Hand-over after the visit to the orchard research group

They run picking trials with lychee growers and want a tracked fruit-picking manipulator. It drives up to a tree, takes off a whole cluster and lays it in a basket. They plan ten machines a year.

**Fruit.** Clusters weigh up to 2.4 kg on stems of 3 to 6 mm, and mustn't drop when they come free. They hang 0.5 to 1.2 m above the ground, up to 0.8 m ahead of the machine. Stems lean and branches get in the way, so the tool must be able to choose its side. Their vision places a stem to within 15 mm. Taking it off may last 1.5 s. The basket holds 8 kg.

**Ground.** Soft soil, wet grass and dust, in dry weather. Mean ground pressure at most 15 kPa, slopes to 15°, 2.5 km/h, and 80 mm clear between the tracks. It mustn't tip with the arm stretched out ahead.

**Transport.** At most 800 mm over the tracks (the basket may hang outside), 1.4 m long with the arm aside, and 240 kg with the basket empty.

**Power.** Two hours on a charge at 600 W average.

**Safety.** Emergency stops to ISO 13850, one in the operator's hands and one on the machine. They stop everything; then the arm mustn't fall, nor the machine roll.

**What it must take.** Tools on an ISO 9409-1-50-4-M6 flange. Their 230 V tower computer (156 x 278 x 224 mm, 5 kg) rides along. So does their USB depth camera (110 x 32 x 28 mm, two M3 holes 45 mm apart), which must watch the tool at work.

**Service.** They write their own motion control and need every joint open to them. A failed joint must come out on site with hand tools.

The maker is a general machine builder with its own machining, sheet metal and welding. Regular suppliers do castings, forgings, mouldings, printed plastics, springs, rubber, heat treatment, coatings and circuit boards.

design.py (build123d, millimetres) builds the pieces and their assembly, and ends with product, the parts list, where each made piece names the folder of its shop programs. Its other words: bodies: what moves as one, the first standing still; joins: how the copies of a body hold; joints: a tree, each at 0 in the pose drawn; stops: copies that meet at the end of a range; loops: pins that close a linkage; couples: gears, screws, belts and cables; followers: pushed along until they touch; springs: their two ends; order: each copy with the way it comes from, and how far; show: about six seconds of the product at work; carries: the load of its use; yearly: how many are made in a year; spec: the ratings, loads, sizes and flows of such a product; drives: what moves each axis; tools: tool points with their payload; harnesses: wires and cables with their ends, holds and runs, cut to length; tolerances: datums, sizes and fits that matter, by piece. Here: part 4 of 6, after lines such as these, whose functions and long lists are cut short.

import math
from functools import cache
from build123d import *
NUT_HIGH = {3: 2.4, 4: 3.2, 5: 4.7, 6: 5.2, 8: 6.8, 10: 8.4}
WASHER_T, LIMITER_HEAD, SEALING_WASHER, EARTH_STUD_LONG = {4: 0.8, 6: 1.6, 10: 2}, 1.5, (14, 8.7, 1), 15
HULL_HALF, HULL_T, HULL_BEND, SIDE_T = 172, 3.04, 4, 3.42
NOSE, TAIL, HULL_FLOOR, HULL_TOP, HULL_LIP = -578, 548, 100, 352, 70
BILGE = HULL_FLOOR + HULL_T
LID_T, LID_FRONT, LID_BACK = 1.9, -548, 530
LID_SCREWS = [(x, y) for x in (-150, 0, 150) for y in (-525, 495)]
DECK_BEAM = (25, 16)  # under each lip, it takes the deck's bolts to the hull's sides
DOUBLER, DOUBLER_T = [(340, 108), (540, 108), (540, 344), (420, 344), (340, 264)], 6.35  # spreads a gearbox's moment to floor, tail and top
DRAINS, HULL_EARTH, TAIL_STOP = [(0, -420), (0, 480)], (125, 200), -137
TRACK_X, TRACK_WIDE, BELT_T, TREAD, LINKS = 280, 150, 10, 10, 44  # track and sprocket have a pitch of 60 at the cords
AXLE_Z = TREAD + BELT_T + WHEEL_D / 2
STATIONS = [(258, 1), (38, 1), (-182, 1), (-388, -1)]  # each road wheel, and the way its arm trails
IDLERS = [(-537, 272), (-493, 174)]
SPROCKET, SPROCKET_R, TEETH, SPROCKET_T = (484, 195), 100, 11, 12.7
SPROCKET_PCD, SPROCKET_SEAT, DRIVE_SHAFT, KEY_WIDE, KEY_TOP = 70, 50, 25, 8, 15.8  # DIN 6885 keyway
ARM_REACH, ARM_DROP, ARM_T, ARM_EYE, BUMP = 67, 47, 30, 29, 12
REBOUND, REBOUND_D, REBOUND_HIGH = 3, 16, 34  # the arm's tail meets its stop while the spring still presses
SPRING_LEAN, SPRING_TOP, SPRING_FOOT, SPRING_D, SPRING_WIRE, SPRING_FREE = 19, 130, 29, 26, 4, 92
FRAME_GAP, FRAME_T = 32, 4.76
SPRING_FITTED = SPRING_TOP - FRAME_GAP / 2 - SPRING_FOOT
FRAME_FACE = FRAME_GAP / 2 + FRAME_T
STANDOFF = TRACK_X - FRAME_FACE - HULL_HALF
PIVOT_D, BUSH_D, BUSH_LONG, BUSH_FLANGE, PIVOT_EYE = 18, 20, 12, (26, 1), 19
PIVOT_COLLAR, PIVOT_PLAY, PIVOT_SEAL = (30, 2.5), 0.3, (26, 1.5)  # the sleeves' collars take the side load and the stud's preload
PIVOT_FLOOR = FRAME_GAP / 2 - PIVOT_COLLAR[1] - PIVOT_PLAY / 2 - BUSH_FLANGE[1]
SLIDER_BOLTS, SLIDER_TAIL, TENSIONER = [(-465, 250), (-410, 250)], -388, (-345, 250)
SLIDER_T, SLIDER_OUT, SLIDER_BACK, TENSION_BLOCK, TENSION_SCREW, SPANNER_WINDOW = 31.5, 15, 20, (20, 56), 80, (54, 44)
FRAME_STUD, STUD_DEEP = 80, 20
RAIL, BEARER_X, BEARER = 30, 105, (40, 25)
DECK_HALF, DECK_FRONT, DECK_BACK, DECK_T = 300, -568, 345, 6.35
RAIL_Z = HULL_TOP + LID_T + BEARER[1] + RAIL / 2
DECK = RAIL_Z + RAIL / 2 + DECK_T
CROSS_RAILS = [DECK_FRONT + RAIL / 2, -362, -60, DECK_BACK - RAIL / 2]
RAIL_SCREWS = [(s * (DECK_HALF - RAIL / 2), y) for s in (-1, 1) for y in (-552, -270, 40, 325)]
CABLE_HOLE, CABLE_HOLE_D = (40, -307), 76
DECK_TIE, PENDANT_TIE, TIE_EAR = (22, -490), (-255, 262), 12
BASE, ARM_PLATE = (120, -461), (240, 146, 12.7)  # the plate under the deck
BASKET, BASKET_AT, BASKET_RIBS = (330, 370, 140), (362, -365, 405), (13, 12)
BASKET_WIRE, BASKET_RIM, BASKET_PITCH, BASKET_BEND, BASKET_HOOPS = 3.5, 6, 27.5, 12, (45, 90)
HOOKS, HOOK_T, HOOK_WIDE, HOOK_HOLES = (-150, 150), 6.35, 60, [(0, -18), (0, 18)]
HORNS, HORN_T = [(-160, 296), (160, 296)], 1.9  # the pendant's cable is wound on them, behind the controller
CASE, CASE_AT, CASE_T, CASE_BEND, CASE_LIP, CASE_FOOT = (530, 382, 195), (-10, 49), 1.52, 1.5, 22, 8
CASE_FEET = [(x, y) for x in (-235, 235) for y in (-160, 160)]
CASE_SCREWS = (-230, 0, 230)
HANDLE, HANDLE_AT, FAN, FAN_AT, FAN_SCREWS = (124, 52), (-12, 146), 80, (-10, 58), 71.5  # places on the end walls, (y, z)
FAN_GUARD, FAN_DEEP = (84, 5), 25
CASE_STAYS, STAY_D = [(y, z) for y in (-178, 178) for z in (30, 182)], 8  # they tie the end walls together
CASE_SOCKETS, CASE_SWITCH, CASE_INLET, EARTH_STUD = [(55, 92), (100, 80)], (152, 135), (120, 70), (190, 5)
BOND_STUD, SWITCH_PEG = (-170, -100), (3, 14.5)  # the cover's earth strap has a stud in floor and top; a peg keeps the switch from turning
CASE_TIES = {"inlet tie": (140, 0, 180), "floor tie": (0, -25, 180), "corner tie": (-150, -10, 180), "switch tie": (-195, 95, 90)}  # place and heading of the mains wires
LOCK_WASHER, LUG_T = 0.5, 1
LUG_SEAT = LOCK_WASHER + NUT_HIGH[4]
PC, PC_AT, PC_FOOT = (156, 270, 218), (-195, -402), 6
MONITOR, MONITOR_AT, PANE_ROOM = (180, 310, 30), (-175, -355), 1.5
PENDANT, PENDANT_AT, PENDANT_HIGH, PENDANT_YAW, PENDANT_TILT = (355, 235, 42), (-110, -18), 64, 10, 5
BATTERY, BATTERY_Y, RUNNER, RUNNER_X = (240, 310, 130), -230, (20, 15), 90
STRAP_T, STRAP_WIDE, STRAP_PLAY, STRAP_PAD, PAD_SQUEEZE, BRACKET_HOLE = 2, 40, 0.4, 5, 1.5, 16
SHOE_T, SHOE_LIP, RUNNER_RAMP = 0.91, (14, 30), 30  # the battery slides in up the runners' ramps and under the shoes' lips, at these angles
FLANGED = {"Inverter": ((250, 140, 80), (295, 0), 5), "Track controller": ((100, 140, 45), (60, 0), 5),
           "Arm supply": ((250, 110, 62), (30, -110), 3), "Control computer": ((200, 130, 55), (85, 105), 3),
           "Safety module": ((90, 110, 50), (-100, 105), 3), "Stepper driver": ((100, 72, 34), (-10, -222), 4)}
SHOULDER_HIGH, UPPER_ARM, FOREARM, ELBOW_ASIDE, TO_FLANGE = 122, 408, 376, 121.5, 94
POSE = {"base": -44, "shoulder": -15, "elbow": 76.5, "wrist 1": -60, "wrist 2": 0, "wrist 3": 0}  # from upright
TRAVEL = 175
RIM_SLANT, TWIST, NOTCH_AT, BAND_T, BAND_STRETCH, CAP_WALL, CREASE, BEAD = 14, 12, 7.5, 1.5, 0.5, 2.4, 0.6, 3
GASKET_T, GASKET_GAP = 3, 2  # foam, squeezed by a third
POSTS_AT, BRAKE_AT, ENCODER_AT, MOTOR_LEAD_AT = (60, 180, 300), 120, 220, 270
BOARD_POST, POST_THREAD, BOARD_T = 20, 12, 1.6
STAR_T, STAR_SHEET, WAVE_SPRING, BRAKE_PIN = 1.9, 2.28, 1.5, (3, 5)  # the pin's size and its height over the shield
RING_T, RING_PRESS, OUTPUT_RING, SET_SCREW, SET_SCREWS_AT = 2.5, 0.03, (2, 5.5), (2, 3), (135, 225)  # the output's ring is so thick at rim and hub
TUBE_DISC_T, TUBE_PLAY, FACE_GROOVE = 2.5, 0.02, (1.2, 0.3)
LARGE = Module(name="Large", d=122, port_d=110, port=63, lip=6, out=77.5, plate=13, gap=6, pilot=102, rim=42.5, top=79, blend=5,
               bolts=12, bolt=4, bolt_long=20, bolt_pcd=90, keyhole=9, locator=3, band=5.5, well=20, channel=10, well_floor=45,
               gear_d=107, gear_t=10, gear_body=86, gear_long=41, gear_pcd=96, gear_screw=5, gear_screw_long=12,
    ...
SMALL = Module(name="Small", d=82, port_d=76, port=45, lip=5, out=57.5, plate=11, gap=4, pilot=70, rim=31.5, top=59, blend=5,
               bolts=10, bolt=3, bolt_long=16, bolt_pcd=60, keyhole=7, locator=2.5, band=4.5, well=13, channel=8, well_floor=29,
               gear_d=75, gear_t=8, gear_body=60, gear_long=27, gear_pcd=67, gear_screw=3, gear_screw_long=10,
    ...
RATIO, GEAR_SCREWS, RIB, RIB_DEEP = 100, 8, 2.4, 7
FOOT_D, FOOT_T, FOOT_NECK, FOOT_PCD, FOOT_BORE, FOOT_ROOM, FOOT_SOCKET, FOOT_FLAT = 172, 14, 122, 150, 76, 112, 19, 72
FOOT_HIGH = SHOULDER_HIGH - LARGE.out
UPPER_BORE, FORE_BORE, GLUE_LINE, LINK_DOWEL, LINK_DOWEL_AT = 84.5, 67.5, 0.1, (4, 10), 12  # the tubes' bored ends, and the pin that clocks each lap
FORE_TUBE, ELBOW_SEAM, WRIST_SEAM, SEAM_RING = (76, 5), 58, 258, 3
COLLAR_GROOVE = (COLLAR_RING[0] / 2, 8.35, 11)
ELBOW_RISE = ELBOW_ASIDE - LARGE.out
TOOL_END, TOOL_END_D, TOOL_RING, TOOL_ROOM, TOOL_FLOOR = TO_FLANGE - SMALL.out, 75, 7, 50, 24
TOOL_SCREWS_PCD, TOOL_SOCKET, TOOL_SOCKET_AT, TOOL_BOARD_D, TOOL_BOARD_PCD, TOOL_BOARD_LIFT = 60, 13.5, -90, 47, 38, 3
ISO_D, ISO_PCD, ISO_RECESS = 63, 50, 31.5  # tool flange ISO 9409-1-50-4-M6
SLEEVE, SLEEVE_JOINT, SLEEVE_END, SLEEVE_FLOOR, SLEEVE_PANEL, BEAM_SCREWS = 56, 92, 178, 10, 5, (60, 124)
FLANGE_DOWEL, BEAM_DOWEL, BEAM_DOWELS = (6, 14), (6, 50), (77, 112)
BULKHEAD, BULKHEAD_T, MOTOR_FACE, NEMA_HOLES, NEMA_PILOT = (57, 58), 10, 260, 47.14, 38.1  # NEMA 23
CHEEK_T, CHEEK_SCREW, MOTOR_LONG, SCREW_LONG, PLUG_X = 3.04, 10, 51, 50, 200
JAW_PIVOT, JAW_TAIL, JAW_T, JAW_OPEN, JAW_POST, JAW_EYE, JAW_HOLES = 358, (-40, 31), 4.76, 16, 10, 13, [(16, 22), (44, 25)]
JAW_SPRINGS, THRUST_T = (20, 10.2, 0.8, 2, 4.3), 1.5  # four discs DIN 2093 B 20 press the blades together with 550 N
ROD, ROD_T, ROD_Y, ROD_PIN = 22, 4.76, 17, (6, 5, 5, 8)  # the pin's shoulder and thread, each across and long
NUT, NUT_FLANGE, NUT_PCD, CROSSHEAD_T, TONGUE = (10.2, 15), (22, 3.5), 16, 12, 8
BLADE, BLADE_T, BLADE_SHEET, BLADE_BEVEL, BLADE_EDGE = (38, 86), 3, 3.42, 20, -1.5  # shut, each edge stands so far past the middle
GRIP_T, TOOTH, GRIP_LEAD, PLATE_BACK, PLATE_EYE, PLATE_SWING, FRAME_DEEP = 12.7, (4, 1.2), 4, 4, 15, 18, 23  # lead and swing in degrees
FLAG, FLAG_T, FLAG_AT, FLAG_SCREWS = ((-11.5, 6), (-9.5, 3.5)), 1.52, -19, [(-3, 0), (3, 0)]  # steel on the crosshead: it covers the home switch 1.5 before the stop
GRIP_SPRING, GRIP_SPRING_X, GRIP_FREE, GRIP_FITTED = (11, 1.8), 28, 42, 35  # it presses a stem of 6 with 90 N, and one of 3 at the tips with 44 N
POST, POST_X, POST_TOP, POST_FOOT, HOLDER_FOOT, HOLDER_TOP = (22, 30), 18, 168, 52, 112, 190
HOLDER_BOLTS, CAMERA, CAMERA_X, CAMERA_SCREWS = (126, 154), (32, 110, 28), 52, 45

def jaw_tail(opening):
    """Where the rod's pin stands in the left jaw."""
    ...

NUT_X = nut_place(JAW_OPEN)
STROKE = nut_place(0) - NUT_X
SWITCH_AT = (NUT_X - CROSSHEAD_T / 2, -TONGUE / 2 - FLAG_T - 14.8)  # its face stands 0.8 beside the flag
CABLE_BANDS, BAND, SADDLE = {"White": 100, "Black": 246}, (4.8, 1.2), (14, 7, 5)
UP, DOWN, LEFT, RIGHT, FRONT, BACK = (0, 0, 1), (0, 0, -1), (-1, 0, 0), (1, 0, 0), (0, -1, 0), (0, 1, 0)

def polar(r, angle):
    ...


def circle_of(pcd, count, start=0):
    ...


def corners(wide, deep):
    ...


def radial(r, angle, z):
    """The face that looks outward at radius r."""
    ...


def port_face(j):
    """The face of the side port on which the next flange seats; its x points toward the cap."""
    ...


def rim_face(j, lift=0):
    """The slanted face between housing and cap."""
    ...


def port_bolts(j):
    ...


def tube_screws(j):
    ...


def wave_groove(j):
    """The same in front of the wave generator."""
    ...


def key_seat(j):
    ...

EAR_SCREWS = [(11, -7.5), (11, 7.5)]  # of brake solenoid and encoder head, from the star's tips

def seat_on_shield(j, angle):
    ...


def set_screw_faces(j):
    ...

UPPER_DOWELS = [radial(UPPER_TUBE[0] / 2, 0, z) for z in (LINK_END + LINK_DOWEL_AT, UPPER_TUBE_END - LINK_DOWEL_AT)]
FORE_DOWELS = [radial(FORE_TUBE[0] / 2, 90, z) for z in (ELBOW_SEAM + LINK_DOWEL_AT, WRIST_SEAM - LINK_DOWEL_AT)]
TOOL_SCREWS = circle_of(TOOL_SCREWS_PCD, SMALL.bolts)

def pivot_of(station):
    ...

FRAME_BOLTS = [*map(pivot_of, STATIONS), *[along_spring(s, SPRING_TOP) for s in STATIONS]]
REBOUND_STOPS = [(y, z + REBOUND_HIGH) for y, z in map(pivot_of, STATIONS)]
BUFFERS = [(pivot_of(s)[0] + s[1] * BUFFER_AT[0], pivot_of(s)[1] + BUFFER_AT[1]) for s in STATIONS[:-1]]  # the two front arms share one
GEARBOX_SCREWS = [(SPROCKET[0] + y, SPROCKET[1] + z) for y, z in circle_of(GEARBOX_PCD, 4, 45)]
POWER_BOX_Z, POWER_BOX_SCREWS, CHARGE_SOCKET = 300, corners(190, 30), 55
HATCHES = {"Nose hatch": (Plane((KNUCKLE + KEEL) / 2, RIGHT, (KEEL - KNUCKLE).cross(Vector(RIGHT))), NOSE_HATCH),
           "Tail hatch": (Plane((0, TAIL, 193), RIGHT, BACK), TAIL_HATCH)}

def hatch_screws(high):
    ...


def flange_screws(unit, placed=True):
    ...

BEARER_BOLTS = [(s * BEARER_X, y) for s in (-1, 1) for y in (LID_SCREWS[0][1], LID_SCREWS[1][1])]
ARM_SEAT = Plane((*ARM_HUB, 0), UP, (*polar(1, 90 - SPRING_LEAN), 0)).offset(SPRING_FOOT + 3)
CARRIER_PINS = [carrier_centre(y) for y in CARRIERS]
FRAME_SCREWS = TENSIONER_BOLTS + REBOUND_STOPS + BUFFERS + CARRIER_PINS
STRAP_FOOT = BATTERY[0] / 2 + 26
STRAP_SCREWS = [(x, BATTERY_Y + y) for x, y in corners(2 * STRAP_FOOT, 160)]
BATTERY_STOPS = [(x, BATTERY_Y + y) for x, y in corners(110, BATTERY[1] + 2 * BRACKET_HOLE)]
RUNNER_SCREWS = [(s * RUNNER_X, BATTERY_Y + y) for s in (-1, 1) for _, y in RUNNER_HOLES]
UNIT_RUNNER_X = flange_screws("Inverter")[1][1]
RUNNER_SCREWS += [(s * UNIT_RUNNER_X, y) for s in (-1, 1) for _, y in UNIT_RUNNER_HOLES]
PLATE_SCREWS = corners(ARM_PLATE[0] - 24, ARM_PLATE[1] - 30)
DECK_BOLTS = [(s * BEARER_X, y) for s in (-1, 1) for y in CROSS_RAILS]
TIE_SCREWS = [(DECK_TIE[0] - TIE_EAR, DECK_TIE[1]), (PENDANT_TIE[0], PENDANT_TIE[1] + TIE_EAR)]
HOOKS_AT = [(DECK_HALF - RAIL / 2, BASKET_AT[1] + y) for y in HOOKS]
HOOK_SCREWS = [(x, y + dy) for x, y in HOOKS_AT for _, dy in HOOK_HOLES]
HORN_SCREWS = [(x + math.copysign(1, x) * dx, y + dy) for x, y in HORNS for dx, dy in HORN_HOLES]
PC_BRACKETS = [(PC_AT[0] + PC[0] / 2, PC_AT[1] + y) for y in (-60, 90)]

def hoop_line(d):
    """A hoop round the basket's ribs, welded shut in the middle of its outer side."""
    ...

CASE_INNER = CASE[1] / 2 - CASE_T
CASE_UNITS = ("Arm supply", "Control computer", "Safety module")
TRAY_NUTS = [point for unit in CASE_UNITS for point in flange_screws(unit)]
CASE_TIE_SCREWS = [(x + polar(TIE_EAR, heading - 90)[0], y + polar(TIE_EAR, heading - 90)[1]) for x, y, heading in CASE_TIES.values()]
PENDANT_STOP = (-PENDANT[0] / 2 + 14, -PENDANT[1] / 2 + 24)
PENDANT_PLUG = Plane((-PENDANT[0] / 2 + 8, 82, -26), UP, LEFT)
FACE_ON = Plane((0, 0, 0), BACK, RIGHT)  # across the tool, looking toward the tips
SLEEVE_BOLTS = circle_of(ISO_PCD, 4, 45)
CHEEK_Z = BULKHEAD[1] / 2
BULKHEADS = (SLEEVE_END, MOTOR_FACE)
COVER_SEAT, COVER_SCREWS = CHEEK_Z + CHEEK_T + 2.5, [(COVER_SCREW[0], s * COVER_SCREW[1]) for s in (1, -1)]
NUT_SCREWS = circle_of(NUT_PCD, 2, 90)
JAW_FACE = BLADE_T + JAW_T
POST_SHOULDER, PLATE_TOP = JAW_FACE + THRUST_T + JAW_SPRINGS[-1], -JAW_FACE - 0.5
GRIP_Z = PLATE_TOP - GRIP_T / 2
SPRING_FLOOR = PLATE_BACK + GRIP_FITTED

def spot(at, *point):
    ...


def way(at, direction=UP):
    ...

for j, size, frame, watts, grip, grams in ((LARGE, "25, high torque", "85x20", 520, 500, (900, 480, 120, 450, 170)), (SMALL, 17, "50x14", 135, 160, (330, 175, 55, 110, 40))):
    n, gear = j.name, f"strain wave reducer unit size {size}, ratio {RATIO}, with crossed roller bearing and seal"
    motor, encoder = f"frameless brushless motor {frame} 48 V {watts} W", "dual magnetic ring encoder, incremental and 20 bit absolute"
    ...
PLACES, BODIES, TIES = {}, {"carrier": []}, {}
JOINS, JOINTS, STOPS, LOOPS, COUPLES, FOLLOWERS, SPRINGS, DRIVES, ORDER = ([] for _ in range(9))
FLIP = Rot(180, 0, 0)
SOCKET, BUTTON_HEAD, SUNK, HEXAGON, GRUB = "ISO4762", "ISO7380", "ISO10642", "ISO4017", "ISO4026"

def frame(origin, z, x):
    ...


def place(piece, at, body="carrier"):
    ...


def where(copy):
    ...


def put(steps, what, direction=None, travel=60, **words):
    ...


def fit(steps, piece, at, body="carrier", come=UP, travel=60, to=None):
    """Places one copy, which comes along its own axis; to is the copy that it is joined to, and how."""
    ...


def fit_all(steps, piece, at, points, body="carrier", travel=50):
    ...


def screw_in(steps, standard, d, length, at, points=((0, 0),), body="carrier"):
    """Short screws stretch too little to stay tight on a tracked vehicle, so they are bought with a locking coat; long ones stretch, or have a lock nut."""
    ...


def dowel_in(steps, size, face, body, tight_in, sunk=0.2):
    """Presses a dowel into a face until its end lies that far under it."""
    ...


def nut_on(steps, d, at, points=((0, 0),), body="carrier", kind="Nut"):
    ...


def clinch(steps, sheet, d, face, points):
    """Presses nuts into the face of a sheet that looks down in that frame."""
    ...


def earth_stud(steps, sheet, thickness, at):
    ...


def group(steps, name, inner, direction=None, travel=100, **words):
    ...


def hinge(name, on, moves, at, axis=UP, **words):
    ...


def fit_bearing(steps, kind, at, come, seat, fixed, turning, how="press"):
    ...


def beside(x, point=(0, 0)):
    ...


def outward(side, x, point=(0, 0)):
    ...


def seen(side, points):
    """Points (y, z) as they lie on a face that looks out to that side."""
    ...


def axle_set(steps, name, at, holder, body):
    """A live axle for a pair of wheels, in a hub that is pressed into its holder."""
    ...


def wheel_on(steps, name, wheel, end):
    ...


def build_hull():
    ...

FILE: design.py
def build_track(side, hand):
    drive, middle, out = f"{hand} track", outward(side, TRACK_X, SPROCKET), (side, 0, 0)
    motor = place("Gearmotor", outward(side, HULL_HALF - SIDE_T, SPROCKET))
    shaft = place("Drive shaft", middle, drive)
    put(ORDER, [motor, shaft], path=[[-side * 150, 0, 0], [0, 400, 0]])  # through the tail hatch
    screw_in(ORDER, HEXAGON, 8, 25, outward(side, HULL_HALF + DOUBLER_T), seen(side, GEARBOX_SCREWS))
    fit_all(ORDER, "Frame stud", outward(side, HULL_HALF + STANDOFF + FRAME_STUD - STUD_DEEP), seen(side, FRAME_BOLTS))
    plate_at = lambda s: beside(side * TRACK_X + s * (FRAME_GAP + FRAME_T) / 2 - FRAME_T / 2)
    steps, inside, face = [], outward(-side, FRAME_FACE - TRACK_X), outward(side, TRACK_X + FRAME_FACE)
    fit(steps, "Track frame", plate_at(-side))
    rebound = fit_all(steps, "Rebound stop", outward(side, TRACK_X), seen(side, REBOUND_STOPS))
    fit_all(steps, "Buffer pin", outward(side, TRACK_X), seen(side, BUFFERS))
    fit_all(steps, "Carrier pin", outward(side, TRACK_X), seen(side, CARRIER_PINS))
    tensioner, push = [], frame((side * TRACK_X, SLIDER_TAIL, TENSIONER[1]), BACK, UP)
    screw_in(tensioner, HEXAGON, 10, TENSION_SCREW, push * Pos(0, 0, TENSION_SCREW))
    nut_on(tensioner, 10, push * Pos(0, 0, TENSIONER[0] - SLIDER_TAIL + TENSION_BLOCK[0] / 2 + NUT_HIGH[10]) * FLIP)
    tensioner[-1]["travel"] = TENSION_SCREW
    fit(tensioner, "Tension block", beside(side * TRACK_X, TENSIONER), come=LEFT)
    group(steps, f"{hand} tensioner", tensioner, out)
    screw_in(steps, BUTTON_HEAD, 8, 16, inside, seen(-side, FRAME_SCREWS))  # button heads stay inside the guide lugs' lane
    group(ORDER, f"{hand} inner frame", steps, out, 120)
    buffers = fit_all(ORDER, "Bump buffer", outward(side, TRACK_X), seen(side, BUFFERS))
    steps = []
    fit(steps, "Sprocket hub", middle, drive)
    sprocket = fit(steps, "Sprocket", middle, drive)
    screw_in(steps, BUTTON_HEAD, 6, 20, middle * Pos(0, 0, SPROCKET_T / 2), circle_of(SPROCKET_PCD, 6), drive)
    group(ORDER, f"{hand} sprocket", steps, out)
    fit(ORDER, "Shaft washer", middle * Pos(0, 0, 12), drive)
    screw_in(ORDER, HEXAGON, 10, 25, middle * Pos(0, 0, 15), body=drive)
    hinge(drive, "carrier", drive, beside(side * TRACK_X, SPROCKET))
    DRIVES.append({"joint": drive, "by": [motor, shaft], "rated": 60, "peak": 120, "speed": 460, "brake": True})
    road = {f"{hand} road wheel {k}": (station[0], AXLE_Z) for k, station in enumerate(STATIONS, 1)}
    idlers = {f"{hand} idler {k}": point for k, point in enumerate(IDLERS, 1)}
    for k, (station, axle, stop, buffer) in enumerate(zip(STATIONS, road, rebound, buffers + buffers[-1:]), 1):
        name, steps = f"{hand} swing arm {k}", []
        at = beside(side * TRACK_X, pivot_of(station)) * Rot(0, 90 - 90 * station[1], 0)
        lean = at * Location(ARM_SEAT) * Pos(0, 0, -3)
        arm = fit(steps, "Swing arm", at, name)
        for cheek in (at, at * FLIP):
            fit(steps, "Pivot bush", cheek, name, to=(arm, "press"))
            fit(steps, "Pivot O-ring", cheek * Pos(0, 0, PIVOT_FLOOR + BUSH_FLANGE[1] / 2 + PIVOT_PLAY / 4), name)  # greased, round the bush's flange
            fit(steps, "Pivot sleeve", cheek)
        axle_set(steps, axle, beside(side * TRACK_X, road[axle]), arm, name)
        spring = fit(steps, "Suspension spring", lean)
        fit(steps, "Spring seat", lean * Pos(0, 0, SPRING_TOP - SPRING_FOOT) * FLIP, come=DOWN)
        group(ORDER, name, steps, out)  # onto two studs, with the arm on its rebound stop and the spring squeezed by 3
        hinge(name, "carrier", name, at, range=[-REBOUND, BUMP])
        STOPS.extend({"joint": name, "at": angle, "between": [arm, other]} for angle, other in ((-REBOUND, stop), (BUMP, buffer)))
        SPRINGS.append({"copy": spring, "from": ["carrier", spot(lean, 0, 0, SPRING_FITTED)], "to": [name, spot(lean, 0, 0, 0)]})
    steps = []
    slider = fit(steps, "Idler slider", beside(side * TRACK_X, IDLERS[0]))
    for axle, point in idlers.items():
        axle_set(steps, axle, beside(side * TRACK_X, point), slider, "carrier")
        wheel_on(steps, axle, "Idler wheel", outward(-side, -TRACK_X, point))
    rollers = {}
    for k, point in enumerate(CARRIER_PINS, 1):
        name, at = f"{hand} carrier roller {k}", outward(side, TRACK_X, point)
        rollers[name] = fit(ORDER, "Carrier roller", at, name)
        hinge(name, "carrier", name, beside(side * TRACK_X, point))
    fit(ORDER, "Track frame", plate_at(side), come=(0, 0, side))
    group(ORDER, f"{hand} idlers", steps, FRONT, 160)  # while the outer frame is still loose
    fit_all(ORDER, "Frame washer", face, seen(side, FRAME_BOLTS))
    nut_on(ORDER, 10, face * Pos(0, 0, WASHER_T[10]), seen(side, FRAME_BOLTS), kind="Lock nut")
    screw_in(ORDER, BUTTON_HEAD, 8, 16, face, seen(side, FRAME_SCREWS))
    screw_in(ORDER, SOCKET, 8, 55, face, seen(side, SLIDER_BOLTS))
    nut_on(ORDER, 8, inside, seen(-side, SLIDER_BOLTS), kind="Lock nut")
    # The track goes on slack, with the slider run back and ten wheels off; it is tensioned through the frame's window once they are on.
    track = put(ORDER, place("Track", beside(side * TRACK_X)), out, 170)
    COUPLES.extend({"follows": name, "drive": drive, "between": [roller, sprocket], "belt": track} for name, roller in rollers.items())
    for axle, point in road.items():
        wheel_on(ORDER, axle, "Road wheel", outward(-side, -TRACK_X, point))
        ORDER[-1]["travel"] = TRACK_X / 2  # from under the hull
    for axle, point in (road | idlers).items():
        copy = wheel_on(ORDER, axle, "Road wheel" if axle in road else "Idler wheel", outward(side, TRACK_X, point))
        COUPLES.append({"follows": axle, "drive": drive, "between": [copy, sprocket], "belt": track})

def fit_flanged(steps, unit, floor, length, path=([0, 0, 280],)):
    put(steps, place(unit, floor * Pos(*FLANGED[unit][1])), path=list(path))
    screw_in(steps, BUTTON_HEAD, FLANGED[unit][2], length, floor * Pos(0, 0, 2), flange_screws(unit))


def battery_stops(floor, points, turn, *path):
    put(ORDER, [place("Angle bracket", floor * Pos(x, y) * Rot(0, 0, turn) * Pos(-BRACKET_HOLE, 0)) for x, y in points], path=list(path))
    screw_in(ORDER, BUTTON_HEAD, 4, 8, floor * Pos(0, 0, 3), points)


def fill_hull():
    floor, tail = Pos(0, 0, BILGE), Pos(0, TAIL - HULL_T, POWER_BOX_Z)
    put(ORDER, place("Power box", tail), path=[[0, -110, 0], [0, 0, 120]])
    screw_in(ORDER, BUTTON_HEAD, 5, 10, frame((0, TAIL, POWER_BOX_Z), BACK, RIGHT), POWER_BOX_SCREWS)
    stop = frame((TAIL_STOP, TAIL, POWER_BOX_Z), BACK, RIGHT)
    put(ORDER, [place("Tail stop switch", stop), place("Tail stop button", stop)], BACK)
    put(ORDER, place("Socket nut", stop * Pos(0, 0, -HULL_T) * FLIP), path=[[0, -110, 0], [0, 0, 120]])
    by_nose, by_tail = [[0, 0, 30], [0, -520, 0]], [[0, 0, 30], [0, 580, 0]]
    put(ORDER, [place("Battery runner", floor * Pos(s * RUNNER_X, BATTERY_Y, RUNNER[1] / 2)) for s in (-1, 1)], path=by_nose)
    put(ORDER, [place("Unit runner", floor * Pos(s * UNIT_RUNNER_X, 0, RUNNER[1] / 2)) for s in (-1, 1)], path=by_tail)
    screw_in(ORDER, SUNK, 5, 20, floor * Pos(0, 0, RUNNER[1]), RUNNER_SCREWS)
    for k, (_, y) in enumerate(STRAP_SCREWS[:2], 1):
        steps = []
        strap = fit(steps, "Battery strap", floor * Pos(0, y))
        clinch(steps, strap, 5, floor * Pos(0, y, STRAP_T) * FLIP, [(-STRAP_FOOT, 0), (STRAP_FOOT, 0)])
        pad = fit(steps, "Battery pad", floor * Pos(0, y, RUNNER[1] + BATTERY[2] + SHOE_T), come=DOWN, to=(strap, "glue"))
        fit(steps, "Battery shoe", floor * Pos(0, y, RUNNER[1] + BATTERY[2]), come=DOWN, to=(pad, "glue"))
        group(ORDER, f"battery strap {k}", steps, UP, 280)
    battery_stops(floor, BATTERY_STOPS[1::2], 90, [0, 0, 280])
    fit(ORDER, "Battery", floor * Pos(0, BATTERY_Y, RUNNER[1]), come=FRONT, travel=520)
    battery_stops(floor, BATTERY_STOPS[::2], -90, [0, 0, 30], [0, -260, 0])  # through the nose hatch, like the battery
    screw_in(ORDER, BUTTON_HEAD, 5, 12, frame((0, 0, HULL_FLOOR), DOWN, LEFT), STRAP_SCREWS)  # from under the hull they draw the straps down; four turns back free the battery
    on_runners = floor * Pos(0, 0, RUNNER[1]) * Rot(0, 0, 90)
    fit_flanged(ORDER, "Inverter", on_runners, 12, by_tail)
    fit_flanged(ORDER, "Track controller", on_runners, 12)
    nut_on(ORDER, 4, floor * Pos(*HULL_EARTH, LUG_SEAT + LUG_T), kind="Lock nut")
    # All the hull's cables are plugged and tied now, from above. Six tails come up through lid and entry, and the deck is set down over them.
    fit(ORDER, "Lid gasket", Pos(0, 0, HULL_TOP - GASKET_GAP), to=("Side ledge-1", "glue"))
    lid = fit(ORDER, "Hull lid", Pos(0, 0, HULL_TOP))
    screw_in(ORDER, BUTTON_HEAD, 5, 12, Pos(0, 0, HULL_TOP + LID_T), LID_SCREWS)
    fit(ORDER, "Cable entry", Pos(*CABLE_HOLE, HULL_TOP), travel=80, to=(lid, "snap"))


def close_hull():
    for piece, (face, high) in HATCHES.items():
        fit(ORDER, piece.replace("hatch", "gasket"), Location(face), to=("Hull tub-1", "glue"))
        fit_all(ORDER, "Gasket spacer", Location(face), hatch_screws(high))  # they stay in the gasket's holes
        fit(ORDER, piece, Location(face.offset(GASKET_GAP)))
        screw_in(ORDER, BUTTON_HEAD, 5, 10, Location(face.offset(GASKET_GAP + LID_T)), hatch_screws(high))


# ---------------------------------------------------------------- deck
def build_deck():
    top = Pos(0, 0, DECK)
    fit_all(ORDER, "Deck bearer", Pos(0, 0, HULL_TOP + LID_T + BEARER[1] / 2), [(-BEARER_X, 0), (BEARER_X, 0)])
    under_beam = frame((0, 0, HULL_TOP - HULL_T - DECK_BEAM[1]), DOWN, LEFT)
    fit_all(ORDER, "Sealing washer", under_beam, BEARER_BOLTS[::2], travel=20)
    screw_in(ORDER, HEXAGON, 8, 35, under_beam * Pos(0, 0, SEALING_WASHER[2]), BEARER_BOLTS[::2])  # through the nose hatch
    screw_in(ORDER, SOCKET, 8, 45, Pos(0, 0, HULL_TOP + LID_T + BEARER[1]), BEARER_BOLTS[1::2])
    fit_all(ORDER, "Cross rail", Pos(0, 0, RAIL_Z), [(0, y) for y in CROSS_RAILS])
    steps = []
    deck = fit(steps, "Deck plate", top * Pos(0, 0, -DECK_T))
    fit(steps, "Deck grommet", top * Pos(*CABLE_HOLE, -DECK_T), to=(deck, "snap"))
    fit(steps, "Arm plate", top * Pos(*BASE, -DECK_T - ARM_PLATE[2]), come=DOWN)
    screw_in(steps, BUTTON_HEAD, 6, 18, top * Pos(*BASE), PLATE_SCREWS)
    for side in (-1, 1):
        fit(steps, "Side rail", Pos(side * (DECK_HALF - RAIL / 2), (DECK_FRONT + DECK_BACK) / 2, RAIL_Z) * Rot(0, 0, 90), come=DOWN)
    for x, y in sorted(RAIL_SCREWS + HOOK_SCREWS):
        fit(steps, "Slot nut", Pos(x, y, RAIL_Z + 12.8) * Rot(0, 0, 90), come=RIGHT, travel=DECK_BACK - y + 12)
    screw_in(steps, BUTTON_HEAD, 6, 14, top, RAIL_SCREWS)
    group(ORDER, "deck", steps, UP)
    screw_in(ORDER, BUTTON_HEAD, 6, 50, top, DECK_BOLTS)


def build_basket():
    at, steps = Pos(*BASKET_AT) * Pos(hoop_line(BASKET_RIM)[0][0], 0), []
    rim = fit(steps, "Basket rim", at)
    ribs = []
    for piece, turn, count in zip(("Basket long rib", "Basket cross rib"), (0, 90), BASKET_RIBS):
        ribs += fit_all(steps, piece, at * Rot(0, 0, turn), [(0, (k - (count - 1) / 2) * BASKET_PITCH) for k in range(count)], travel=160)
    hoops = [fit(steps, piece, at * Pos(0, 0, -z), come=DOWN, travel=120) for piece, z in zip(("Basket rim", "Basket hoop"), BASKET_HOOPS)]
    JOINS.extend([rib, hoop, "weld"] for rib in ribs for hoop in (rim, *hoops))  # resistance welds at the crossings
    guard = fit(steps, "Basket guard", at * beside((BASKET_WIRE - BASKET[0]) / 2 - 0.02, (0, BASKET_BEND - BASKET[2])))
    JOINS.extend([guard, rib, "weld"] for rib in ribs[:BASKET_RIBS[0]:3])
    for x, y in HOOKS_AT:
        JOINS.append([fit(steps, "Basket hook", Pos(x, y, DECK), come=LEFT, to=(rim, "weld")), hoops[0], "weld"])
    group(ORDER, "basket", steps, RIGHT)
    screw_in(ORDER, BUTTON_HEAD, 6, 20, Pos(0, 0, DECK + HOOK_T), HOOK_SCREWS)


CASE_FLOOR = Pos(*CASE_AT, DECK + CASE_FOOT)
CASE_TOP = DECK + CASE_FOOT + CASE[2]


def on_wall(side, point):
    return CASE_FLOOR * frame((side * CASE[0] / 2, *point), (side, 0, 0), (0, side, 0))


def build_controller():
    fit_all(ORDER, "Controller foot", Pos(*CASE_AT, DECK), CASE_FEET)
    steps = []
    tray = fit(steps, "Controller tray", CASE_FLOOR)
    clinch(steps, tray, 3, CASE_FLOOR, TRAY_NUTS)
    for side in (-1, 1):
        clinch(steps, tray, 3, CASE_FLOOR * frame((0, side * (CASE_INNER - CASE_T), 14), (0, side, 0), RIGHT), [(a, 0) for a in CASE_SCREWS])
    for point in (EARTH_STUD, BOND_STUD):
        earth_stud(steps, tray, CASE_T, CASE_FLOOR * Pos(*point))
    clinch(steps, tray, 4, CASE_FLOOR, CASE_TIE_SCREWS)
    for name, (x, y, heading) in CASE_TIES.items():
        TIES[name] = fit(steps, "Deck tie mount", CASE_FLOOR * frame((x, y, CASE_T), (*polar(1, heading), 0), UP), come=RIGHT, travel=20)
    screw_in(steps, BUTTON_HEAD, 4, 8, CASE_FLOOR * Pos(0, 0, CASE_T + 3), CASE_TIE_SCREWS)
    for side in (-1, 1):
        fit(steps, "Case handle", on_wall(side, HANDLE_AT), to=(tray, "snap"))
        outlet = side * (CASE[0] / 2 - CASE_T - FAN_DEEP / 2) + FAN_DEEP / 2  # both blow toward +x: in through one filter, and out through the other
        fit(steps, "Case fan", CASE_FLOOR * beside(outlet, FAN_AT), come=(0, 0, -side))
        fit(steps, "Fan guard", on_wall(side, FAN_AT))
        screw_in(steps, BUTTON_HEAD, 4, 20, on_wall(side, FAN_AT) * Pos(0, 0, FAN_GUARD[1]), corners(FAN_SCREWS, FAN_SCREWS))
    fit(steps, "Inlet panel", on_wall(1, CASE_INLET), to=(tray, "snap"))
    for piece, point in zip(("Panel socket", "Panel socket", "Main switch"), (*CASE_SOCKETS, CASE_SWITCH)):
        fit(steps, piece, on_wall(-1, point))
        fit(steps, "Socket nut", on_wall(-1, point) * Pos(0, 0, -CASE_T) * FLIP, travel=30)
    for unit in CASE_UNITS:
        fit_flanged(steps, unit, CASE_FLOOR * Pos(0, 0, CASE_T), 6)
    for point in CASE_STAYS:
        fit(steps, "Case stay", CASE_FLOOR * beside(0, point), come=BACK, travel=CASE[2])
    for side in (-1, 1):
        screw_in(steps, BUTTON_HEAD, 4, 8, CASE_FLOOR * outward(side, CASE[0] / 2), seen(side, CASE_STAYS))
    group(ORDER, "controller", steps, UP)
    nut_on(ORDER, 4, CASE_FLOOR * Pos(0, 0, CASE_T + LUG_SEAT + LUG_T), (EARTH_STUD, BOND_STUD), kind="Lock nut")
    screw_in(ORDER, BUTTON_HEAD, 5, 16, CASE_FLOOR * Pos(0, 0, CASE_T), CASE_FEET)
    steps, stud = [], CASE_FLOOR * Pos(*BOND_STUD, CASE[2]) * FLIP
    earth_stud(steps, fit(steps, "Controller cover", CASE_FLOOR), CASE_T, stud)
    nut_on(steps, 4, stud * Pos(0, 0, CASE_T + LUG_SEAT + LUG_T), kind="Lock nut")
    group(ORDER, "controller cover", steps, UP, 210)
    for side in (-1, 1):
        screw_in(ORDER, BUTTON_HEAD, 3, 6, CASE_FLOOR * frame((0, side * CASE[1] / 2, 14), (0, side, 0), RIGHT), [(a, 0) for a in CASE_SCREWS])
    for point, turn in zip(CASE_SOCKETS, (-60, -160)):
        fit(ORDER, "Controller plug", on_wall(-1, point) * Rot(0, 0, turn), travel=20)
    for x, y in HORNS:
        fit(ORDER, "Cable horn", Pos(x, y, DECK) * Rot(0, 0, 180 * (x < 0)))
    screw_in(ORDER, BUTTON_HEAD, 4, 8, Pos(0, 0, DECK + HORN_T), HORN_SCREWS)


def load_deck():
    top = Pos(0, 0, DECK)
    fit_flanged(ORDER, "Stepper driver", top, 8)
    computer = fit(ORDER, "Computer", top * Pos(*PC_AT))
    fit_all(ORDER, "Angle bracket", top, PC_BRACKETS)
    screw_in(ORDER, BUTTON_HEAD, 4, 8, top * Pos(BRACKET_HOLE, 0, 3), PC_BRACKETS)
    screw_in(ORDER, BUTTON_HEAD, 4, 8, beside(PC_BRACKETS[0][0] + 3), [(y, DECK + 18) for _, y in PC_BRACKETS])
    fit(ORDER, "Cutter supply", top * Pos(PC_AT[0] - PC[0] / 2 - 16, PC_AT[1] + 17), to=(computer, "glue"))
    at = top * Pos(*MONITOR_AT, PC_FOOT + PC[2])
    JOINS.append([put(ORDER, [place("Monitor", at), place("Monitor screen", at)], UP)[0], computer, "rests"])
    at = Pos(*PENDANT_AT, CASE_TOP + PENDANT_HIGH) * Rot(0, 0, PENDANT_YAW) * Rot(PENDANT_TILT, 0, 0)
    pendant = [place(f"Pendant {part}", at) for part in ("back", "front", "screen", "strap")] + [place("Pendant plug", at * Location(PENDANT_PLUG))]
    put(ORDER, pendant + [place(part, at * Pos(*PENDANT_STOP)) for part in ("Stop collar", "Emergency stop button")], UP)
    JOINS.append([pendant[0], "Controller cover-1", "rests"])
    for piece, x, y, turn in (("Mouse", 200, -32, 205), ("USB hub", 140, 92, 0), ("Spares box", 228, 150, 0)):
        fit(ORDER, piece, Pos(x, y, CASE_TOP) * Rot(0, 0, turn), to=("Controller cover-1", "rests"))
    fit(ORDER, "Spares box lid", where("Spares box-1"), to=("Spares box-1", "rests"))


# ---------------------------------------------------------------- arm
FOOT = Pos(*BASE, DECK)
AXIS_1 = FOOT * Pos(0, 0, SHOULDER_HIGH) * Rot(0, 0, POSE["base"])
AXIS_2 = AXIS_1 * Pos(0, LARGE.port + LARGE.out, 0) * Rot(0, POSE["shoulder"], 0)
AXIS_3 = AXIS_2 * Pos(0, -ELBOW_ASIDE, UPPER_ARM) * Rot(0, POSE["elbow"], 0)
AXIS_4 = AXIS_3 * Pos(0, SMALL.port + SMALL.out, FOREARM) * Rot(0, POSE["wrist 1"], 0)
AXIS_5 = AXIS_4 * Pos(0, 0, SMALL.port + SMALL.out) * Rot(0, 0, POSE["wrist 2"])
TOOL = AXIS_5 * Pos(TO_FLANGE, 0, 0) * Rot(POSE["wrist 3"], 0, 0)
ORIGIN = (0, 0, 0)
SIZES = [LARGE] * 3 + [SMALL] * 3
MODULES = [AXIS_1 * frame(ORIGIN, UP, BACK), AXIS_2 * frame(ORIGIN, BACK, UP), AXIS_2 * frame((0, 0, UPPER_ARM), BACK, DOWN),
           AXIS_3 * frame((0, 0, FOREARM), FRONT, DOWN), AXIS_4 * frame(ORIGIN, DOWN, FRONT), AXIS_5 * frame(ORIGIN, LEFT, DOWN)]
PORTS = [at * Location(port_face(j)) for at, j in zip(MODULES, SIZES)]
ELBOW = AXIS_3 * frame((0, ELBOW_RISE, 0), BACK, DOWN)
TOOL_PORT = TOOL * frame((-TOOL_END, 0, 0), LEFT, UP)
FLANGES = [FOOT * Pos(0, 0, FOOT_HIGH), PORTS[0], ELBOW, PORTS[4], PORTS[5], TOOL_PORT]
LINK_BODIES = ["carrier", "turret", "upper arm", "forearm", "wrist link 1", "wrist link 2", "tool"]
BOARD_AT = [at * Pos(0, 0, j.board_at) for at, j in zip(MODULES, SIZES)]
TOOL_BOARD_AT = TOOL_PORT * Pos(0, 0, TOOL_BOARD_LIFT - TOOL_FLOOR)


def bodies_of(k):
    """The links that carry module k's housing and its output: base and shoulder stand on their outputs."""
    return LINK_BODIES[k:k + 2][::-1 if k < 2 else 1]


def of_joint(k, piece):
    return f"{SIZES[k].name} {piece}-{k % 3 + 1}"


def port_screws(steps, j, port, body):
    screw_in(steps, HEXAGON, j.bolt, j.bolt_long, port * Pos(0, 0, j.plate), port_bolts(j), body)


def bayonet(name, steps, j, port, body, flange_comes, band_on=None):
    """Heads through the keyholes, a twist, the locating screw; a flat spanner tightens the heads through the open gap, the ring is slid over it, and the band keeps it there."""
    sign = 1 if flange_comes else -1
    group(ORDER, name, steps, way(port, (0, 0, sign)), 40, turn={"at": spot(port, 0, 0, 0), "axis": way(port), "angle": -sign * TWIST})
    screw_in(ORDER, SOCKET, j.locator, 6, port * Location(radial(j.pilot / 2, NOTCH_AT, j.lip / 2)), body=body)
    if band_on:
        JOINS.append([put(ORDER, place(f"{j.name} seam band", port, body), in_place="opened"), band_on, "press"])  # stretched open over the joint


def joint_module(k):
    """The steps that build module k on the bench."""
    j, at, flange_at, name, steps = SIZES[k], MODULES[k], FLANGES[k], list(POSE)[k], []
    n, (body, output), spin = j.name, bodies_of(k), f"{name} rotor"
    out_at, up = flange_at * Pos(0, 0, j.out), lambda z: at * Pos(0, 0, z)
    posts = [polar(j.post_r, a) for a in POSTS_AT]
    case = fit(steps, f"{n} housing", at, body)
    front = fit_bearing(steps, n, up(j.web - j.bearing[2]), UP, case, body, spin)
    coil = fit(steps, f"{n} stator", at, body, travel=80, to=(case, "glue"))
    inner = []
    shaft = fit(inner, f"{n} rotor shaft", at, spin)
    magnet = fit(inner, f"{n} rotor", at, spin, to=(shaft, "glue"))
    group(steps, spin, inner, way(at))
    put(steps, place("Wave generator key", at * Location(key_seat(j)), spin), path=[way(at, (2, 0, 0)), way(at, (0, 0, -60))])
    wave = fit(steps, f"{n} wave generator", at, spin, DOWN)  # by a sleeve on its hub, with the shaft's rear end on the bed of the press
    fit(steps, f"{n} circlip", up(wave_groove(j)[1]), spin, DOWN, to=(shaft, "snap"))
    inner = []
    plate = fit(inner, f"{n} shield", at, body)
    fit(inner, f"{n} preload washer", up(j.step + j.bearing[2]), body, DOWN)
    rear = fit_bearing(inner, n, up(j.step), DOWN, plate, body, spin, "glue")  # the compound sets while the wave washer loads the bearing
    group(steps, f"{name} shield", inner, way(at))
    put(steps, [place("Board post", up(j.shield_top) * Rot(0, 0, a) * Pos(j.post_r, 0), body) for a in POSTS_AT], way(at))
    fit(steps, f"{n} brake spacer", at, spin)
    star = fit(steps, f"{n} brake star", up(j.star_at), f"{name} brake")
    washer = fit(steps, f"{n} brake washer", up(j.star_at + STAR_T), spin)
    fit(steps, f"{n} circlip", up(j.clip_at), spin, to=(shaft, "snap"))
    fit(steps, f"{n} rotor encoder ring", at, spin, to=(shaft, "press"))  # with the shaft's front end on the bed of the press, before the gear covers it
    _, cup = put(steps, [place(f"{n} gear ring", at, body), place(f"{n} flexspline", out_at, output)], way(at, DOWN))
    JOINS.extend([copy, shaft, "press"] for copy in (front, rear, wave))
    screw_in(steps, SOCKET, j.gear_screw, j.gear_screw_long, up(j.front + j.gear_screw) * FLIP, circle_of(j.gear_pcd, GEAR_SCREWS, 180 / GEAR_SCREWS), body)
    fit(steps, f"{n} output flange", flange_at, output, DOWN)
    screw_in(steps, SOCKET, j.hub_screw, j.hub_screw_long, flange_at * Pos(0, 0, j.hub_screw + 0.5) * FLIP, circle_of(j.hub_pcd, j.hub_screws), output)
    tube = fit(steps, f"{n} output tube", flange_at, output, DOWN, 130)
    screw_in(steps, SUNK, 2, 6, flange_at * FLIP, tube_screws(j), output)
    fit(steps, f"{n} wire bush", flange_at * FLIP, output, to=(tube, "glue"))
    fit(steps, f"{n} slide ring", flange_at, output, DOWN, 30)
    fit(steps, f"{n} output encoder ring", at, output)
    for face in set_screw_faces(j):
        screw_in(steps, GRUB, *SET_SCREW, at * Location(face.offset(-TUBE_PLAY / 2)), body=output)
    fit(steps, f"{n} wire bush", BOARD_AT[k], output, to=(tube, "glue"))
    for piece, angle in (("Brake solenoid", BRAKE_AT), ("Encoder head", ENCODER_AT)):
        fit(steps, piece, at * seat_on_shield(j, angle), body)
        screw_in(steps, SOCKET, 2, 5, at * seat_on_shield(j, angle) * Pos(0, 0, 2), EAR_SCREWS, body)
    fit(steps, f"{n} drive board", BOARD_AT[k], body)
    fit_all(steps, f"{n} cap post", BOARD_AT[k] * Pos(0, 0, BOARD_T), posts, body)
    port_screws(steps, j, PORTS[k], body)
    axis = UP if k < 3 else DOWN
    hinge(name, *LINK_BODIES[k:k + 2], at, axis, range=[-TRAVEL - POSE[name], TRAVEL - POSE[name]])
    hinge(spin, body, spin, at, axis)
    hinge(f"{name} brake", spin, f"{name} brake", at, axis, holds_by=[washer, star])
    COUPLES.append({"follows": spin, "drive": name, "ratio": RATIO if k < 2 else -RATIO, "between": [wave, cup], "unit": True})
    DRIVES.append({"joint": name, "by": [coil, magnet], "rated": j.rated, "peak": j.peak, "speed": j.speed, "brake": True})
    return steps


def upper_arm():
    steps, body = [], "upper arm"
    tube = fit(steps, "Upper arm tube", PORTS[1], body)
    for k, port in enumerate(PORTS[1:3], 1):
        collar = fit(steps, "Upper arm collar", port, body, DOWN)
        inner = []
        fit(inner, "Upper arm end", port, body, to=(tube, "glue"))
        fit(inner, "Collar O-ring", port * Pos(0, 0, sum(COLLAR_GROOVE[1:]) / 2), body, DOWN, to=(collar, "press"))
        group(steps, f"upper arm end {k}", inner, way(port, DOWN))
        dowel_in(steps, LINK_DOWEL, PORTS[1] * Location(UPPER_DOWELS[k - 1]), body, tube)  # while the glue is wet
    return steps


def forearm():
    steps, body = [], "forearm"
    elbow = fit(steps, "Elbow", ELBOW, body)
    fit(steps, "Seam ring", AXIS_3 * Pos(0, 0, ELBOW_SEAM), body)
    tube = fit(steps, "Forearm tube", AXIS_3, body, to=(elbow, "glue"))
    fit(steps, "Seam ring", AXIS_3 * Pos(0, 0, WRIST_SEAM - SEAM_RING), body)
    fit(steps, "Forearm end", PORTS[3], body, DOWN, to=(tube, "glue"))
    for face in FORE_DOWELS:
        dowel_in(steps, LINK_DOWEL, AXIS_3 * Location(face), body, tube)  # while the glue is wet
    for colour, z in CABLE_BANDS.items():
        JOINS.append([put(steps, place(f"{colour} cable band", AXIS_3 * Pos(0, 0, z), body), in_place="tied"), tube, "tie"])  # a ratchet tie, pulled tight
    fit(steps, "Forearm slide ring", PORTS[3], body, DOWN, 30)
    port_screws(steps, LARGE, ELBOW, body)
    return steps


def tool_end():
    steps, body, screws = [], "tool", circle_of(TOOL_BOARD_PCD, 2, 160)
    fit(steps, "Tool flange", TOOL_PORT, body)
    fit_all(steps, "Tool board spacer", TOOL_PORT * Pos(0, 0, -TOOL_FLOOR), screws, body)
    fit(steps, "Tool board", TOOL_BOARD_AT, body)
    screw_in(steps, SOCKET, 2.5, 8, TOOL_BOARD_AT * Pos(0, 0, BOARD_T), screws, body)
    fit(steps, "Tool socket", TOOL_PORT * Location(radial(TOOL_END_D / 2 - 1, TOOL_SOCKET_AT, -TOOL_SOCKET)), body)
    fit(steps, "Tool end ring", TOOL_PORT, body)
    screw_in(steps, SUNK, 3, 12, TOOL_PORT, TOOL_SCREWS, body)
    port_screws(steps, SMALL, TOOL_PORT, body)
    return steps


FOOT_SOCKET_AT = FOOT * Location(radial(FOOT_FLAT, -90, FOOT_SOCKET))


def build_arm():
    steps = []
    fit(steps, "Foot", FOOT)
    fit(steps, "Panel socket", FOOT_SOCKET_AT)
    port_screws(steps, LARGE, FLANGES[0], "carrier")
    group(ORDER, "foot", steps, UP)
    screw_in(ORDER, SOCKET, 8, 35, FOOT * Pos(0, 0, FOOT_T), circle_of(FOOT_PCD, 4, 45))
    flanges = [of_joint(k, "output flange") for k in range(len(SIZES))]
    bayonet("base joint", joint_module(0), LARGE, FLANGES[0], "carrier", True, flanges[0])
    bayonet("shoulder joint", joint_module(1), LARGE, PORTS[0], "turret", True, flanges[1])
    bayonet("upper arm", upper_arm(), LARGE, PORTS[1], "upper arm", True)
    bayonet("elbow joint", joint_module(2), LARGE, PORTS[2], "upper arm", False)
    bayonet("forearm", forearm(), LARGE, ELBOW, "forearm", False, flanges[2])
    for k, flange in zip((3, 4, 5), ("Forearm end-1", *flanges[3:])):
        bayonet(f"wrist joint {k - 2}", joint_module(k), SMALL, PORTS[k], LINK_BODIES[k], False, flange)
    bayonet("tool end", tool_end(), SMALL, TOOL_PORT, "tool", False, flanges[5])
    for k, (j, at) in enumerate(zip(SIZES, MODULES)):
        body = bodies_of(k)[0]
        put(ORDER, place(f"{j.name} cap gasket", at * Location(rim_face(j)), body), way(at))
        fit(ORDER, f"{j.name} cap", at, body)
        screw_in(ORDER, SOCKET, 3, 10, at * Pos(0, 0, j.top - 4), [polar(j.post_r, a) for a in POSTS_AT], body)
        ORDER[-1]["travel"] = 40
    fit(ORDER, "Foot plug", FOOT_SOCKET_AT * Rot(0, 0, 90), travel=20)


# ---------------------------------------------------------------- cutter and camera
def along_tool(x):
    return TOOL * Location(FACE_ON.offset(x))


PIVOT = TOOL * Pos(JAW_PIVOT, 0)
HANDS = {"left": Pos(), "right": FLIP}  # the right half of the shear is the left one turned over
JAWS = {hand: PIVOT * over * Rot(0, 0, JAW_OPEN) for hand, over in HANDS.items()}


def cutter_jaw(steps, hand):
    body, at, inner = f"{hand} jaw", JAWS[hand], []
    fit(inner, "Blade", at, body)
    fit(inner, "Jaw lever", at * Pos(0, 0, BLADE_T), body)
    if hand == "left":
        fit(inner, "Clamp frame", at, body, DOWN)
        screw_in(inner, BUTTON_HEAD, 4, 20, at * Pos(0, 0, JAW_FACE), JAW_HOLES, body)
        fit(inner, "Grip spring", at * frame((GRIP_SPRING_X, SPRING_FLOOR, GRIP_Z), FRONT, RIGHT), body, travel=40)
    else:
        fit(inner, "Toothed jaw", at * Pos(0, 0, JAW_FACE), body)
        screw_in(inner, BUTTON_HEAD, 4, 20, at * FLIP, seen(-1, JAW_HOLES), body)
    group(steps, body, inner, way(TOOL, DOWN), 70)
    hinge(body, "tool", body, PIVOT)


def sprung_grip(steps):
    name, body, holder, spring = "pressure plate", "left jaw", "Clamp frame-1", "Grip spring-1"
    plate = fit(steps, "Pressure plate", JAWS["left"] * Pos(0, 0, PLATE_TOP - GRIP_T), name, DOWN, 30)
    hinge(name, body, name, PIVOT, range=[0, PLATE_SWING])
    STOPS.extend({"joint": name, "at": angle, "between": [plate, holder]} for angle in (0, PLATE_SWING))
    SPRINGS.append({"copy": spring, "from": [body, spot(where(spring), 0, 0, 0)], "to": [name, spot(where(spring), 0, 0, GRIP_FITTED)]})
    FOLLOWERS.append({"joint": name, "between": [plate, "Toothed jaw-1"], "toward": -1})


def cutter_rod(steps, hand):
    body, link, (x, y) = f"{hand} jaw", f"{hand} rod", jaw_tail(JAW_OPEN)
    rod = TOOL * HANDS[hand] * Pos(NUT_X, ROD_Y, BLADE_T) * Rot(0, 0, math.degrees(math.atan2(y - ROD_Y, x - NUT_X))) * FLIP
    fit(steps, "Cutter rod", rod * Pos(0, 0, (ROD_PIN[1] - ROD_T) / 2), link)
    put(steps, [place("Rod pin", rod, "cutter nut"), place("Rod pin", rod * Pos(ROD, 0), body)], way(rod))
    hinge(link, "cutter nut", link, rod)
    LOOPS.append({"between": [link, body], "at": spot(rod, ROD, 0, 0), "axis": way(TOOL)})


def shear():
    """The steps that stack the jaws on their post, greased, and link them to the crosshead."""
    steps, behind = [], along_tool(NUT_X - CROSSHEAD_T / 2)
    fit(steps, "Jaw post", PIVOT, "tool")
    fit(steps, "Jaw spring washers", PIVOT * Pos(0, 0, JAW_FACE + THRUST_T), "tool", DOWN)
    fit(steps, "Thrust washer", PIVOT * Pos(0, 0, JAW_FACE), "tool", DOWN)
    for hand in HANDS:
        cutter_jaw(steps, hand)
    sprung_grip(steps)
    fit(steps, "Jaw spacer", PIVOT, "tool", DOWN)
    inner, flag = [], TOOL * frame((NUT_X, -TONGUE / 2, FLAG_AT), FRONT, RIGHT)
    fit(inner, "Crosshead", along_tool(NUT_X), "cutter nut")
    fit(inner, "Home flag", flag, "cutter nut")
    screw_in(inner, SOCKET, 2.5, 8, flag * Pos(0, 0, FLAG_T), FLAG_SCREWS, "cutter nut")
    group(steps, "crosshead", inner, way(TOOL, LEFT), 60)
    for hand in HANDS:
        cutter_rod(steps, hand)
    fit(steps, "Cutter nut", behind, "cutter nut", DOWN)
    screw_in(steps, SOCKET, 3, 10, behind * Pos(0, 0, -NUT_FLANGE[1]) * FLIP, NUT_SCREWS, "cutter nut")
    return steps


def bolt_post(steps, heights):
    near, far = (TOOL * frame((POST_X, side * (POST[1] / 2 + 5), 0), (0, side, 0), UP) for side in (-1, 1))
    points = [(z, 0) for z in heights]
    for face in (near, far):
        fit_all(steps, "Washer", face, points, "tool")
    screw_in(steps, SOCKET, 4, 50, far * Pos(0, 0, WASHER_T[4]), points, "tool")
    nut_on(steps, 4, near * Pos(0, 0, WASHER_T[4]), points, "tool", "Lock nut")

def build_tool():
    body, ahead = "tool", way(TOOL, RIGHT)
    dowel_in(ORDER, FLANGE_DOWEL, along_tool(0) * Pos(0, ISO_PCD / 2), body, "Tool flange-1", -8)
    fit(ORDER, "Rear sleeve", TOOL, body, RIGHT)
    fit_all(ORDER, "Limiter M6", along_tool(SLEEVE_FLOOR), SLEEVE_BOLTS, body, 100)
    screw_in(ORDER, SOCKET, 6, 18, along_tool(SLEEVE_FLOOR + LIMITER_HEAD), SLEEVE_BOLTS, body)
    flanks = [TOOL * frame(ORIGIN, (0, side, 0), RIGHT) for side in (-1, 1)]
    steps = []
    fit(steps, "Tool beam", TOOL * Pos(SLEEVE_END / 2, 0), body)
    for x in BEAM_SCREWS:
        put(steps, [place("Slot nut", flank * Pos(x, 0, 12.8), body) for flank in flanks], ahead, 130)
    group(ORDER, "tool beam", steps, ahead)
    steps = []
    fit(steps, "Cutter bulkhead", along_tool(MOTOR_FACE), body)
    motor, screw = put(steps, [place("Cutter motor", along_tool(MOTOR_FACE), body), place("Lead screw", along_tool(MOTOR_FACE), "cutter screw")], way(TOOL, LEFT), 90)
    screw_in(steps, SOCKET, 4, 12, along_tool(MOTOR_FACE - 5) * FLIP, corners(NEMA_HOLES, NEMA_HOLES), body)
    hinge("cutter", body, "cutter screw", along_tool(MOTOR_FACE), DOWN, range=[0, CUTTER_TURN])
    JOINTS.append({"name": "cutter nut", "type": "slide", "on": body, "moves": "cutter nut", "at": spot(TOOL, NUT_X, 0, 0), "axis": ahead, "range": [0, round(STROKE, 3)]})
    STOPS.extend({"joint": "cutter nut", "at": at, "between": ["Crosshead-1", "Cutter cheek-1"]} for at in JOINTS[-1]["range"])
    COUPLES.append({"follows": "cutter nut", "drive": "cutter", "ratio": 2 / 360, "between": ["Cutter nut-1", screw]})
    DRIVES.append({"joint": "cutter", "by": [motor, screw], "rated": 0.9, "peak": 1.2, "speed": 2400})  # running and holding torque
    group(steps, "shear", shear(), ahead)
    inner = []
    fit(inner, "Cutter cheek", TOOL * Pos(0, 0, -CHEEK_Z - CHEEK_T), body)
    fit(inner, "Home switch", TOOL * Pos(*SWITCH_AT, -CHEEK_Z) * Rot(0, 0, 90), body)
    screw_in(inner, SOCKET, 3, 10, TOOL * Pos(*SWITCH_AT, 7 - CHEEK_Z), body=body)
    group(steps, "lower cheek", inner, way(TOOL, DOWN))
    fit(steps, "Cutter bulkhead", along_tool(SLEEVE_END), body, DOWN)
    fit(steps, "Cutter cheek", TOOL * Pos(0, 0, CHEEK_Z), body)
    screw_in(steps, SOCKET, 5, 75, PIVOT * Pos(0, 0, CHEEK_Z + CHEEK_T), body=body)
    nut_on(steps, 5, PIVOT * FLIP * Pos(0, 0, CHEEK_Z + CHEEK_T), body=body, kind="Lock nut")  # draws the cheeks onto the post, and so loads the disc springs
    for face in (TOOL, TOOL * FLIP):
        screw_in(steps, BUTTON_HEAD, 3, 8, face * Pos(BULKHEAD_T / 2, 0, CHEEK_Z + CHEEK_T), [(x, s * CHEEK_SCREW) for x in BULKHEADS for s in (-1, 1)], body)
    fit(steps, "Front sleeve", TOOL, body, LEFT)
    fit_all(steps, "Limiter M4", along_tool(SLEEVE_END - SLEEVE_FLOOR) * FLIP, SLEEVE_BOLTS, body, 100)
    screw_in(steps, SOCKET, 4, 20, along_tool(SLEEVE_END - SLEEVE_FLOOR - LIMITER_HEAD) * FLIP, SLEEVE_BOLTS, body)
    group(ORDER, "cutter", steps, ahead)
    for x, sleeve in zip(BEAM_DOWELS, ("Rear sleeve-1", "Front sleeve-1")):
        dowel_in(ORDER, BEAM_DOWEL, TOOL * Pos(x, 0, SLEEVE / 2), body, sleeve, (SLEEVE - BEAM_DOWEL[1]) / 2)
    for flank in flanks:
        panel, points = flank * Pos(0, 0, SLEEVE / 2 - SLEEVE_PANEL), [(x, 0) for x in BEAM_SCREWS]
        fit_all(ORDER, "Wide washer", panel, points, body)
        screw_in(ORDER, BUTTON_HEAD, 6, 18, panel * Pos(0, 0, WASHER_T[6]), points, body)
    steps = []
    fit(steps, "Camera holder", TOOL * Pos(POST_X, 0), body)
    fit(steps, "Camera", TOOL * Pos(CAMERA_X, 0, HOLDER_TOP), body)
    screw_in(steps, SOCKET, 3, 10, TOOL * Pos(CAMERA_X, 0, HOLDER_TOP - 5) * FLIP, [(0, s * CAMERA_SCREWS / 2) for s in (-1, 1)], body)
    group(ORDER, "camera", steps, way(TOOL))
    bolt_post(ORDER, HOLDER_BOLTS)


def close_cutter():
    fit(ORDER, "Left cutter cover", TOOL, "tool", BACK)
    fit(ORDER, "Right cutter cover", TOOL, "tool", FRONT)
    for face in (TOOL, TOOL * FLIP):
        screw_in(ORDER, BUTTON_HEAD, 3, 6, face * Pos(0, 0, COVER_SEAT), COVER_SCREWS, "tool")


TIE_MOUNTS = {"neck": ("Large housing-2", AXIS_2 * Pos(LARGE.port_d / 2, 0, LARGE.port - 3)),
              "wrist": ("Small housing-3", TOOL * frame((-SMALL.front - TO_FLANGE - 7, -SMALL.d / 2 - CREASE, 0), UP, FRONT)),
              "sleeve": ("Front sleeve-1", TOOL * frame((SLEEVE_JOINT + 8, 0, -SLEEVE / 2), RIGHT, DOWN))}
CUTTER_TURN = int(STROKE * 180)
build_hull()
build_track(-1, "right")
build_track(1, "left")
fill_hull()
build_deck()
build_controller()
build_arm()
build_tool()
load_deck()
build_basket()
TIES["deck"] = fit(ORDER, "Deck tie mount", frame((*DECK_TIE, DECK), FRONT, UP), come=RIGHT, travel=20)
TIES["pendant"] = fit(ORDER, "Deck tie mount", frame((*PENDANT_TIE, DECK), LEFT, UP), come=RIGHT, travel=20)
screw_in(ORDER, BUTTON_HEAD, 4, 8, Pos(0, 0, DECK + 3), TIE_SCREWS)
for name, (host, seat) in TIE_MOUNTS.items():
    TIES[name] = fit(ORDER, "Tie mount", seat, next(body for body in BODIES if host in BODIES[body]), RIGHT, 20, (host, "glue"))
OUTSIDE = {"after": TIES["sleeve"]}  # the leads on the deck are plugged, and the cutter's laid, before hatches and cutter are closed
close_hull()
close_cutter()


# ================================================================ wiring
# 48 V, 60 A: battery > power box (isolator, fuses, stop contactor) > inverter, and > track controller > both gear motors with brakes and Hall sensors.
# 230 V, 6.5 A: inverter > arm controller, computer and cutter supply. Hull, controller tray and cover are earthed, each on a stud.
# 48 V, 20 A: arm supply > safety module (contactor, braking resistor) > control computer (3 A fuse), fans and pendant (1 A), and the arm cable
#   (12 A time-lag fuse) > six joint drives in a chain with CAN > tool board. The chain is AWG16 as far as wrist 1; each wrist's drive passes it on
#   through a 5 A fuse, in AWG20. The controller shares 12 A without end, and 20 A for the second of a move, among the joints.
#   Each drive has its motor, brake solenoid and encoder head on sockets of their own; a large motor takes 10.5 A rated and 15 at the peak
#   through a 15 A plug, a small one 3 and 5.8 through a 6 A plug.
# 24 V, 5 A: cutter supply > stepper driver > cutter motor and home switch. 5 V from the computer's ports: camera, monitor and hub.
# The pendant's stop button opens the arm contactor and, by the stop lines, the tracks' contactor and the stepper driver's output;
#   the button on the tail lies in the same loop. All brakes then close, and the cutter's screw locks itself.
HARNESSES = []
THREADED = {"fitted_in_place": True}  # the contacts go into their housing after the wires are threaded
OPEN_HULL = {"after": "Track controller-1"}  # before the lid goes on


def harness(name, ends, *runs, cover=None, **words):
    HARNESSES.append({"name": name, "ends": ends, "runs": [{"via": run, "cover": cover} if cover else run for run in runs], **words})


def pair(name, long, a, b, points, wires, **words):
    """Loose wires (net, size and colour, amps) of that free length, pin to pin."""
    harness(name, {"a": a, "b": b}, ["a", long, *points, "b"], wires=[[net, f"a.{k}", f"b.{k}", *rest] for k, (net, *rest) in enumerate(wires, 1)], **words)


def cable(name, long, a, b, points, kind, d, load, **words):
    """A ready-made cable with its amps, or one with cores (net, colour, amps)."""
    inside = {"cores": [[net, str(k), str(k), *rest] for k, (net, *rest) in enumerate(load, 1)]} if isinstance(load, list) else {"amps": load}
    harness(name, {"a": a, "b": b}, ["a", long, *points, "b"], cables=[{"kind": kind, "d": d, "from": "a", "to": "b", **inside}], **words)


def end(copy, by, point, out, row=RIGHT, **words):
    at = where(words.get("drawn", copy))
    return {"on": copy, "by": by, "at": spot(at, *point), "out": way(at, out), "row": way(at, row), **words}
